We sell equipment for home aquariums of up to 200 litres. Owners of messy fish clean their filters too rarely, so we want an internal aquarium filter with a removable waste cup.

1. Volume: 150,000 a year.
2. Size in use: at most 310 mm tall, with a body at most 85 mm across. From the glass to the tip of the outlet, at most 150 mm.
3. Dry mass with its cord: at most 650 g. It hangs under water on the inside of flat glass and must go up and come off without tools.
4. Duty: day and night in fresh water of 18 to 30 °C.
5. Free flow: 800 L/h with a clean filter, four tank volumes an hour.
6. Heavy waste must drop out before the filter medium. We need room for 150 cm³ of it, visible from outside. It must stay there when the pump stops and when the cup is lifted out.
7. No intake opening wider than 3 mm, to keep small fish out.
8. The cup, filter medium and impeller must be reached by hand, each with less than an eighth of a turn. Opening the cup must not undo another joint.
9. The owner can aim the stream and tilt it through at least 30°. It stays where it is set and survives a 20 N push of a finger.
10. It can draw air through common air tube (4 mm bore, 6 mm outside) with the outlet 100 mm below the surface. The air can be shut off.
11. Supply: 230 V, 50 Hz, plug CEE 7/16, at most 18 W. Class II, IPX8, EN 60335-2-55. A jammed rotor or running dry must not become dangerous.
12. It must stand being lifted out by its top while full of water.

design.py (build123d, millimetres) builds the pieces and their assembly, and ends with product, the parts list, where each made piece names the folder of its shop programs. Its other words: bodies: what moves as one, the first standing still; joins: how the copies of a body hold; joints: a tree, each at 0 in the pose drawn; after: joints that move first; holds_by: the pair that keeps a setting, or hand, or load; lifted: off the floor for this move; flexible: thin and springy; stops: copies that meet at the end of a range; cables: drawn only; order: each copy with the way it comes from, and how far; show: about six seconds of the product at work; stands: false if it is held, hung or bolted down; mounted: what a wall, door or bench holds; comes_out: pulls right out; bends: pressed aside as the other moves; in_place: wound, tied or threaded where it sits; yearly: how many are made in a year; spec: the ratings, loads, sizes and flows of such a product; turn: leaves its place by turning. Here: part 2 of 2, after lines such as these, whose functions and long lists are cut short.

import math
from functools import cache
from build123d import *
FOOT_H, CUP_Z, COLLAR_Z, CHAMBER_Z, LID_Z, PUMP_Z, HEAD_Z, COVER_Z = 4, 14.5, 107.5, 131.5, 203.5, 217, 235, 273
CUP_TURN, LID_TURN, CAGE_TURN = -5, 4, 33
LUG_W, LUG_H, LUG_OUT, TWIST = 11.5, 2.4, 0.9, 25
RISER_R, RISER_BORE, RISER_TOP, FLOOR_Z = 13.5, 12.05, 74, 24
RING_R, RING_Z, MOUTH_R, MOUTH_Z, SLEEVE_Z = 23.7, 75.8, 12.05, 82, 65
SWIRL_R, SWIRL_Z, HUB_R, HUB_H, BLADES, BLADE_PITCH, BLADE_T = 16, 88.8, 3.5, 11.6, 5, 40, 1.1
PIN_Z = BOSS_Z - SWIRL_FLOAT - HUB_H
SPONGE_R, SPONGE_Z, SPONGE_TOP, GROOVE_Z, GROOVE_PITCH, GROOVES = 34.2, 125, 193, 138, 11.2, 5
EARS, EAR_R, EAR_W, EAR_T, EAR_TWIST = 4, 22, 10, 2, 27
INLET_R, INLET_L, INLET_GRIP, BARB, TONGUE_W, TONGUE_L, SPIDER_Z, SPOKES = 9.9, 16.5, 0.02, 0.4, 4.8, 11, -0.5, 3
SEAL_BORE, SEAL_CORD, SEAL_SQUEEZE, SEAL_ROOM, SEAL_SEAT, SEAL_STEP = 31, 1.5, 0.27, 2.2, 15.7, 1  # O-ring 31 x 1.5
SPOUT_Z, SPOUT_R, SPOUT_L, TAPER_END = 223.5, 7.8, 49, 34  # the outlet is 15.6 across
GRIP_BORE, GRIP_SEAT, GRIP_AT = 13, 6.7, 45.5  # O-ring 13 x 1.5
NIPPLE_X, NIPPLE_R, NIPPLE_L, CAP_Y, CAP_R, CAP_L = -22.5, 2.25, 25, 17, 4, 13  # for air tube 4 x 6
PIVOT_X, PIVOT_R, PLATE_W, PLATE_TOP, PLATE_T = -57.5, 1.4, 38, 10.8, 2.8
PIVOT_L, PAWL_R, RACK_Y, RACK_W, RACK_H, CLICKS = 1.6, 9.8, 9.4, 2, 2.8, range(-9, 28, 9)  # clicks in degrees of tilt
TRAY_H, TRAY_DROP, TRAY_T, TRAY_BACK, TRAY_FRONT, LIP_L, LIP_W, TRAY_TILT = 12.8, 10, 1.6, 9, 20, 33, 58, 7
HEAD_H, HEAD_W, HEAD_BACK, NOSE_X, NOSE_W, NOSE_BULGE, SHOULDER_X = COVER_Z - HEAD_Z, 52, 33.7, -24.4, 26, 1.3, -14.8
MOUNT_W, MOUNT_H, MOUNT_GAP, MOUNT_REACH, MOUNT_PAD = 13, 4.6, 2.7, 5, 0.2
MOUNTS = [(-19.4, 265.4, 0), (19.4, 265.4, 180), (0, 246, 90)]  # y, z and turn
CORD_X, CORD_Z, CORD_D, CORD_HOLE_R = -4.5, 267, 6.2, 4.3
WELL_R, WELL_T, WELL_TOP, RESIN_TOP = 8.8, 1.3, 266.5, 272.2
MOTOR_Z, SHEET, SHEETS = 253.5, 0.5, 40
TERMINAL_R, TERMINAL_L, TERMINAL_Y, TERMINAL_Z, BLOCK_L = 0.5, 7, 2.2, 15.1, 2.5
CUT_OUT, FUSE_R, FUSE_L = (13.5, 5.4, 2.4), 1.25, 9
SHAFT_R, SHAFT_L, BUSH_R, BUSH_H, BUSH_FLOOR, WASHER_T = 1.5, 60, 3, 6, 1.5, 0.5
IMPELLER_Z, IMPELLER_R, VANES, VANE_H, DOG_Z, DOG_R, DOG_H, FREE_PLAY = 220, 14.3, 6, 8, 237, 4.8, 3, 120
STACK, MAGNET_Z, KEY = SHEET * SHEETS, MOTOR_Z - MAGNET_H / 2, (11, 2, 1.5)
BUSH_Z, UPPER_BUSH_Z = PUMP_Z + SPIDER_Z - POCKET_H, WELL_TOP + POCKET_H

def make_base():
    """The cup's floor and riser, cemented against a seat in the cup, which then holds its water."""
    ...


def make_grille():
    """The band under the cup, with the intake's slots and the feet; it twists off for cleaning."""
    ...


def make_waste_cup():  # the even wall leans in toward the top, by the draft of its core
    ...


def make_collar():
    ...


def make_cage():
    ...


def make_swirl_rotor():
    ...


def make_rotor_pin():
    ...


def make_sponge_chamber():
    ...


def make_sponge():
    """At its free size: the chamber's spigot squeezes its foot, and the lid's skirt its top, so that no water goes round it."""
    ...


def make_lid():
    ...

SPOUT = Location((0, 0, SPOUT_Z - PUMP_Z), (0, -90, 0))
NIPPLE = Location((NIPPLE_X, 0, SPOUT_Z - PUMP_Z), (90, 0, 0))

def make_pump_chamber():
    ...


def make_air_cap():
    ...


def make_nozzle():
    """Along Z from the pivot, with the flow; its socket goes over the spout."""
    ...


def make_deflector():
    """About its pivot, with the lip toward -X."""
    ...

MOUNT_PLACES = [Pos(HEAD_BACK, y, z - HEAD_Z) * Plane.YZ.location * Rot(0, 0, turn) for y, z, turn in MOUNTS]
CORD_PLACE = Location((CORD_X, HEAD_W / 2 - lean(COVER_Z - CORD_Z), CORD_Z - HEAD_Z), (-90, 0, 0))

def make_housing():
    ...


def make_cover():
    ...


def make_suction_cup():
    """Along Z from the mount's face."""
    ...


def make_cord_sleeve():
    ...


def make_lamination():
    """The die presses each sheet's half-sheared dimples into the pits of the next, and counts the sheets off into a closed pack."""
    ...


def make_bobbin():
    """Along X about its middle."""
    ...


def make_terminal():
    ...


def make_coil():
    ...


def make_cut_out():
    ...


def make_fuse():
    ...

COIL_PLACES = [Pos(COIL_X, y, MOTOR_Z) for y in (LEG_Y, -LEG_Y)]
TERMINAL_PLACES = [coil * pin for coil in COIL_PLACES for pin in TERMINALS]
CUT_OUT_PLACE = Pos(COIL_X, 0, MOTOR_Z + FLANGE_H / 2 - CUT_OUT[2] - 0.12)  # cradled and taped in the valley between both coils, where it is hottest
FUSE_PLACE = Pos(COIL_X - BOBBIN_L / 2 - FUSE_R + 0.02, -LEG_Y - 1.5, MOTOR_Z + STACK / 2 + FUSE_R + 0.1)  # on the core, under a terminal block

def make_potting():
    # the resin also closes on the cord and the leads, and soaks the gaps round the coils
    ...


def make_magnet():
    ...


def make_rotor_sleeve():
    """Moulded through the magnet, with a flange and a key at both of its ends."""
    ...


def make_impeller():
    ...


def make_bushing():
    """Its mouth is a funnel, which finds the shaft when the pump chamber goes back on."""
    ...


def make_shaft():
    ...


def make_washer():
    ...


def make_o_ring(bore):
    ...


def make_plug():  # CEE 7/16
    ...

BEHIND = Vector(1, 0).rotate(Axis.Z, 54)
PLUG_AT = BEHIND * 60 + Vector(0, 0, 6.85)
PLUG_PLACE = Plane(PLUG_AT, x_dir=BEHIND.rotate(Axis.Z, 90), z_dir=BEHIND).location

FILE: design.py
if __name__ == "__main__":
    lamination, bobbin, coil, bushing, washer, sucker = make_lamination(), make_bobbin(), make_coil(), make_bushing(), make_washer(), make_suction_cup()
    head, pump = Pos(0, 0, HEAD_Z), Pos(0, 0, PUMP_Z)
    assembly = Compound(children=[
        head * make_housing(),  # Housing-1
        Pos(0, 0, COVER_Z) * make_cover(),  # Cover-1
        *[Pos(0, 0, MOTOR_Z - STACK / 2 + k * SHEET) * lamination for k in range(SHEETS)],  # Lamination
        *[place * bobbin for place in COIL_PLACES],  # Bobbin
        *[place * coil for place in COIL_PLACES],  # Coil
        *[place * make_terminal() for place in TERMINAL_PLACES],  # Terminal pin
        CUT_OUT_PLACE * make_cut_out(),  # Thermal cut-out-1
        FUSE_PLACE * make_fuse(),  # Thermal fuse-1
        head * make_potting(),  # Potting-1
        head * CORD_PLACE * make_cord_sleeve(),  # Cord sleeve-1
        PLUG_PLACE * make_plug(),  # Plug-1
        *[head * place * Pos(0, 0, MOUNT_H) * sucker for place in MOUNT_PLACES],  # Suction cup
        Pos(0, 0, BUSH_Z) * bushing,  # Bushing-1
        Location((0, 0, UPPER_BUSH_Z), (180, 0, 0)) * bushing,  # Bushing-2
        Pos(0, 0, PUMP_Z + SPIDER_Z) * washer,  # Thrust washer-1
        Pos(0, 0, WELL_TOP - WASHER_T) * washer,  # Thrust washer-2
        Pos(0, 0, (BUSH_Z + UPPER_BUSH_Z - SHAFT_L) / 2) * make_shaft(),  # Shaft-1
        Pos(0, 0, MAGNET_Z) * make_magnet(),  # Magnet-1
        Pos(0, 0, MAGNET_Z) * make_rotor_sleeve(),  # Rotor sleeve-1
        Pos(0, 0, IMPELLER_Z) * make_impeller(),  # Impeller-1
        Pos(0, 0, HEAD_Z - SEAL_STEP - SEAL_ROOM / 2) * make_o_ring(SEAL_BORE),  # O-ring-1
        pump * make_pump_chamber(),  # Pump chamber-1
        pump * NIPPLE * Pos(0, 0, CAP_Y) * make_air_cap(),  # Air cap-1
        pump * SPOUT * Pos(0, 0, GRIP_AT) * make_o_ring(GRIP_BORE),  # Nozzle ring-1
        pump * SPOUT * Pos(0, 0, -PIVOT_X) * make_nozzle(),  # Nozzle-1
        Location((PIVOT_X, 0, SPOUT_Z), (0, -TRAY_TILT, 0)) * make_deflector(),  # Deflector-1
        Location((0, 0, LID_Z), LID_TURN) * make_lid(),  # Lid-1
        Location((0, 0, CHAMBER_Z), LID_TURN) * make_sponge_chamber(),  # Sponge chamber-1
        Pos(0, 0, SPONGE_Z) * make_sponge(),  # Sponge-1
        Location((0, 0, COLLAR_Z), CUP_TURN) * make_collar(),  # Collar-1
        Location((0, 0, RING_Z), CAGE_TURN) * make_cage(),  # Cage-1
        Pos(0, 0, SWIRL_Z) * make_swirl_rotor(),  # Swirl rotor-1
        Pos(0, 0, PIN_Z) * make_rotor_pin(),  # Rotor pin-1
        Location((0, 0, CUP_Z), CUP_TURN) * make_waste_cup(),  # Waste cup-1
        Pos(0, 0, FLOOR_Z) * make_base(),  # Base-1
        Location((0, 0, CUP_Z), CUP_TURN) * make_grille(),  # Intake grille-1
    ])


def made(folder, material="ABS", finish="#e9e8f2 plastic"):
    return {"folder": folder, "material": material, "finish": finish}


def hinge(name, on, moves, at, axis=(0, 0, 1), **more):
    return {"name": name, "type": "hinge", "on": on, "moves": moves, "at": at, "axis": axis, **more}


def put(*copies, way=(0, 0, 1), travel=60, **more):
    return {"put": copies, "from": way, "travel": travel, **more}


def lead(finish, *points, d=1.3):
    return {"d": d, "finish": finish, "through": [["head", at, way] for at, way in points]}


def twisted(angle):
    return {"at": [0, 0, 0], "axis": [0, 0, 1], "angle": angle}


DOWN = (0, 0, -1)
LAMINATIONS = [f"Lamination-{k + 1}" for k in range(SHEETS)]
SUCKERS = [f"Suction cup-{k + 1}" for k in range(len(MOUNTS))]
TILTS = [CLICKS[0], CLICKS[-1]]
TERMINAL_PINS = [f"Terminal pin-{k + 1}" for k in range(len(TERMINAL_PLACES))]
CORD_IN, CORD_END = Vector(CORD_X, HEAD_W / 2, CORD_Z), Vector(CORD_X, 12, CORD_Z)
TIPS = [place.position - (TERMINAL_L - 1, 0, 0) for place in TERMINAL_PLACES]
GUARD, FUSE = CUT_OUT_PLACE.position + (-CUT_OUT[0] / 2, 0, CUT_OUT[2] / 2), FUSE_PLACE.position
LEAD_Z = WELL_TOP + 2.3  # the leads lie on the well's roof

product = {
    "name": "Submersible aquarium filter with waste cup",
    "yearly": 150000,
    "pieces": {
        "Housing": made("housing", "ABS V0"),
        "Cover": made("cover", "ABS V0"),
        "Lamination": made("lamination", "electrical steel M400-50A", "steel"),  # insulated on both faces; it stays dry in the resin
        "Bobbin": made("bobbin", "PBT-GF30 V0", "black plastic"),
        # the wire is bought, and wound on the bobbins in the shop
        "Coil": {"bought": "enamelled copper wire 0.1 mm, coil of 3000 turns, 115 V 7.5 W", "material": "copper", "finish": "copper", "grams": 17},
        "Terminal pin": {"bought": "tinned copper terminal pin 1 x 7, knurled at its foot", "material": "copper", "finish": "tin", "grams": 0.05},
        "Thermal cut-out": {"bought": "bimetal thermal cut-out 250 V 2 A, opens at 80 C, 13.5 x 5.4 x 2.4", "finish": "white plastic", "grams": 1},
        "Thermal fuse": {"bought": "axial thermal fuse 250 V 2 A, 115 C, 2.5 x 9", "finish": "white plastic", "grams": 0.3},
        "Potting": {"bought": "quartz-filled epoxy potting resin, 0.6 W/mK", "material": "epoxy", "finish": "black plastic", "grams": 82},
        "Cord sleeve": made("cord_sleeve", "rubber EPDM", "black rubber"),
        "Plug": {"bought": "moulded two-pin mains plug CEE 7/16, 2.5 A 250 V, on 1.5 m of rubber cord H05RN-F 2 x 0.75", "material": "pvc", "finish": "black plastic", "grams": 96},
        "Suction cup": made("suction_cup", "TPE", "black rubber"),
        "Bushing": made("bushing", "rubber EPDM", "black rubber"),
        "Thrust washer": {"bought": "NYLON M3"},
        "Shaft": {"bought": "ground alumina ceramic shaft 3 x 60", "material": "ceramic", "finish": "white plastic", "grams": 1.6},
        "Magnet": {"bought": "ferrite rotor magnet 16 x 6.4 x 22, two poles across", "material": "ferrite", "finish": "dark grey paint", "grams": 18},
        "Rotor sleeve": made("rotor_sleeve", "acetal (POM)", "white plastic"),
        "Impeller": made("impeller", "PP", "white plastic"),
        "O-ring": {"bought": "ORING 31x1.5", "material": "rubber EPDM"},
        "Pump chamber": made("pump_chamber"),
        "Air cap": made("air_cap", "TPE", "black plastic"),
        "Nozzle ring": {"bought": "ORING 13x1.5", "material": "rubber EPDM"},
        "Nozzle": made("nozzle"),
        "Deflector": {**made("deflector"), "flexible": True},  # its walls spring over the pins, and its floor gives 0.4 under the pawl
        "Lid": made("lid"),
        "Sponge chamber": made("sponge_chamber", "SAN", "clear"),
        "Sponge": {"bought": "filter sponge 68 x 72, contour-cut from reticulated polyether foam of 25 ppi", "material": "foam", "finish": "#e8c410 plastic", "grams": 7},
        "Collar": made("collar"),
        "Cage": made("cage"),
        "Swirl rotor": made("swirl_rotor", "acetal (POM)", "#ee3a22 plastic"),
        "Rotor pin": made("rotor_pin", "stainless steel 316", "stainless steel"),
        "Waste cup": made("waste_cup", "SAN", "clear"),
        "Base": made("base"),
        "Intake grille": made("grille"),
    },
    "bodies": {
        "head": ["Housing-1"], "rotor": ["Rotor sleeve-1", "Magnet-1"], "impeller": ["Impeller-1"], "swirl rotor": ["Swirl rotor-1"],
        "nozzle": ["Nozzle-1"], "deflector": ["Deflector-1"], "cup": ["Waste cup-1", "Base-1", "Intake grille-1"],
    },
    "joins": [
        # cast in the resin
        *[[copy, "Potting-1", "glue"] for copy in ["Housing-1", "Cover-1", "Bobbin-1", "Bobbin-2", "Thermal cut-out-1", "Thermal fuse-1", *LAMINATIONS]],
        *[[lower, upper, "press"] for lower, upper in zip(LAMINATIONS, LAMINATIONS[1:])],
        *[[pin, f"Bobbin-{k // 2 + 1}", "press"] for k, pin in enumerate(TERMINAL_PINS)],
        ["Coil-1", "Bobbin-1", "linked"], ["Coil-2", "Bobbin-2", "linked"], ["Cord sleeve-1", "Housing-1", "snap"],
        *[[copy, "Housing-1", "snap"] for copy in SUCKERS],
        ["Bushing-1", "Pump chamber-1", "press"], ["Bushing-2", "Housing-1", "press"], ["Shaft-1", "Bushing-1", "press"], ["Shaft-1", "Bushing-2", "press"],
        ["Rotor sleeve-1", "Magnet-1", "overmould"], ["Air cap-1", "Pump chamber-1", "press"],
        ["Sponge chamber-1", "Collar-1", "glue"], ["Cage-1", "Collar-1", "glue"], ["Base-1", "Waste cup-1", "glue"],
        ["Rotor pin-1", "Collar-1", "press"],  # held by its rolled knurl, 0.2 over the shank; the pin is drawn plain
        ["Impeller-1", "Rotor sleeve-1", "snap"], ["Deflector-1", "Nozzle-1", "snap"],
        ["Lid-1", "Pump chamber-1", "snap"],
        # bayonets with a detent, which the owner twists open; only the cup's is also a joint
        ["Pump chamber-1", "Housing-1", "snap"], ["Lid-1", "Sponge chamber-1", "snap"], ["Intake grille-1", "Waste cup-1", "snap"], ["Waste cup-1", "Collar-1", "snap"],
    ],
    "joints": [
        hinge("motor", "head", "rotor", [0, 0, MOTOR_Z]),  # turned by the field, either way, at 3000 rpm
        hinge("free play", "rotor", "impeller", [0, 0, IMPELLER_Z], range=[-FREE_PLAY / 2, FREE_PLAY / 2], holds_by="load"),
        hinge("swirl", "head", "swirl rotor", [0, 0, SWIRL_Z]),  # turned by the water
        # the nozzle also pulls off the spout, for cleaning
        hinge("aim", "head", "nozzle", [-SPOUT_L, 0, SPOUT_Z], (1, 0, 0), holds_by=["Nozzle ring-1", "Nozzle-1"]),
        hinge("tilt", "nozzle", "deflector", [PIVOT_X, 0, SPOUT_Z], (0, 1, 0), range=TILTS, holds_by=["Nozzle-1", "Deflector-1"]),
        # lugs and detents hold the locked cup; once it is twisted open, only the hand does
        {"name": "cup", "type": "turn-slide", "on": "head", "moves": "cup", "at": [0, 0, COLLAR_Z], "axis": [0, 0, 1], "range": {"turn": [-TWIST, 0], "slide": [-55, 0]},
         "after": {"cup.turn": -TWIST}, "comes_out": True, "lifted": True, "holds_by": ["Waste cup-1", "Collar-1"]},
    ],
    "stops": [
        *[{"joint": "free play", "at": end, "between": ["Impeller-1", "Rotor sleeve-1"]} for end in (-FREE_PLAY / 2, FREE_PLAY / 2)],
        *[{"joint": "tilt", "at": end, "between": ["Deflector-1", "Nozzle-1"]} for end in TILTS],
    ],
    "bends": [["Deflector-1", "Nozzle-1"]],
    "cables": [
        # the sheath runs straight through its sleeve into the resin, which seals and anchors it; only a part of the cord's length is drawn
        {"d": CORD_D, "finish": "black rubber", "through": [
            ["head", CORD_END, [0, 1, 0]], ["head", CORD_IN + (0, 10, 0), [0, 1, 0]], ["head", BEHIND * 70 + (0, 0, 240), BEHIND / 2 + DOWN],
            ["head", BEHIND * 140 + (0, 0, 40), DOWN], ["head", PLUG_AT + BEHIND * 52, -BEHIND]]},
        # one loop, soldered at the pins: live, a coil, the cut-out, the fuse, the other coil, neutral
        lead("brown plastic", (CORD_END + (1.3, 0, 0.8), (0, -1, 0.3)), ((0.5, 10.5, LEAD_Z), (1, 1, 0)), (TIPS[0], (1, 1, 0))),
        lead("white plastic", (TIPS[1], (0, -1, 0)), (GUARD + (0, 1.3, 0), (1, 0, 0))),
        lead("white plastic", (GUARD + (0, -1.3, 0), (-1, 0, 0)), ((FUSE.X + 0.3, -5.5, WELL_TOP + 1), DOWN), (FUSE + (0, FUSE_L / 2, 0), (0, -1, 0))),
        lead("white plastic", (FUSE - (0, FUSE_L / 2, 0), (0, -1, 0)), (FUSE + (-2.5, -FUSE_L / 2 - 4, 1.5), (-1, 0, 0.5)), (TIPS[3], (0, 1, 0))),
        lead("blue plastic", (CORD_END + (-1.3, 0, 0.8), (0, -1, 0.3)), ((-6, 0, LEAD_Z), (0, -1, 0)), (TIPS[2], (1, -0.5, 0))),
        # the windings' ends are wrapped round their pins
        *[lead("copper", (tip + (2, 0, 0), (0.5, 0, 1)), (tip + (TERMINAL_L + 1.5, 0, 1), (1, 0, -1)), d=0.1) for tip in TIPS],
    ],

    "order": [
        put("Housing-1"), put("Cord sleeve-1", way=(0, 1, 0), travel=15), put("Plug-1"),
        {"group": "stator", "steps": [  # the cord is drawn through its sleeve and soldered on before the stator goes in
            *[put(copy, travel=5) for copy in LAMINATIONS],
            *[step for k in (1, 2) for step in (
                {"group": f"winding {k}", "steps": [
                    put(f"Bobbin-{k}"), put(*TERMINAL_PINS[2 * k - 2:2 * k], way=(-1, 0, 0), travel=5), {"put": [f"Coil-{k}"], "in_place": "wound"}]},
                put(f"@winding {k}", way=(-1, 0, 0), travel=40))],
            put("Thermal cut-out-1", travel=10), put("Thermal fuse-1", way=(-1, 0, 0), travel=5)]},
        put("@stator"),
        {"put": ["Potting-1"], "in_place": "poured"}, put("Cover-1", travel=10),  # the cover goes in before the resin sets
        # the sleeve is moulded through the magnet, not pushed in
        {"group": "rotor", "steps": [put("Magnet-1"), put("Rotor sleeve-1"), put("Impeller-1", way=DOWN, travel=30)]},
        put("Bushing-2", way=DOWN), put("Shaft-1", way=DOWN), put("Thrust washer-2", way=DOWN), put("@rotor", way=DOWN),
        put("Thrust washer-1", way=DOWN, travel=10), put("O-ring-1", way=DOWN, travel=30),
        {"group": "chamber", "steps": [put("Pump chamber-1"), put("Bushing-1", travel=30)]},
        put("@chamber", way=DOWN, travel=30, turn=twisted(-EAR_TWIST)),
        {"group": "canister", "steps": [
            put("Collar-1"), put("Swirl rotor-1", way=DOWN, travel=20), put("Rotor pin-1", way=DOWN, travel=25), put("Cage-1", way=DOWN, travel=30),
            put("Sponge chamber-1", travel=10), put("Sponge-1", travel=80), put("Lid-1", travel=15, turn=twisted(-TWIST)),
            {"group": "cup", "steps": [put("Waste cup-1"), put("Base-1", way=DOWN, travel=60), put("Intake grille-1", way=DOWN, travel=12, turn=twisted(-TWIST))]},
            put("@cup", way=DOWN, travel=70, turn=twisted(-TWIST))]},
        put("@canister", way=DOWN, travel=15),
        {"group": "outlet", "steps": [put("Nozzle-1"), put("Deflector-1", way=DOWN, travel=25)]},
        put("Nozzle ring-1", way=(-1, 0, 0), travel=10), put("@outlet", way=(-1, 0, 0), travel=15), put("Air cap-1", way=(0, -1, 0), travel=10),
        *[put(copy, way=way, travel=12) for copy, way in zip(SUCKERS, ((0, -1, 0), (0, 1, 0), DOWN))],
    ],
    "show": [
        {"move": {"motor": FREE_PLAY / 2, "free play": -FREE_PLAY / 2}, "seconds": 0.3},
        {"move": {"motor": 2520, "swirl": 720, "tilt": CLICKS[-1]}, "seconds": 2, "steady": True},
        {"move": {"motor": 4320, "swirl": 1260, "tilt": 0}, "seconds": 1.5, "steady": True},
        {"move": {"cup.turn": -TWIST}, "seconds": 0.5}, {"move": {"cup.slide": -40}, "seconds": 0.7},
        {"move": {"cup.slide": 0}, "seconds": 0.7}, {"move": {"cup.turn": 0}, "seconds": 0.5},
    ],
    "stands": False,
    "mounted": SUCKERS,
    "spec": {
        "volts": 230, "watts": 15, "ip": 68, "size": [None, None, 279],  # the rating is IPX8, class II
        "loads": [{"on": "Base-1", "newtons": 7.5, "way": DOWN},  # lifted out full of water
                  {"on": "Deflector-1", "newtons": 20, "way": DOWN, "at": [PIVOT_X - TRAY_FRONT, 0, SPOUT_Z - TRAY_DROP - 2.5]}],  # a finger on the tray
        "flows": [{"of": "water", "bar": 0.1, "in": [0, 0, CUP_Z + 3], "out": [PIVOT_X + 2, 0, SPOUT_Z], "bore": 9},
                  {"of": "air", "bar": 0.02, "in": [NIPPLE_X, 1 - NIPPLE_L, SPOUT_Z], "out": [NIPPLE_X, 0, SPOUT_Z], "bore": 1.8}],  # with the cap pulled off
    },
}
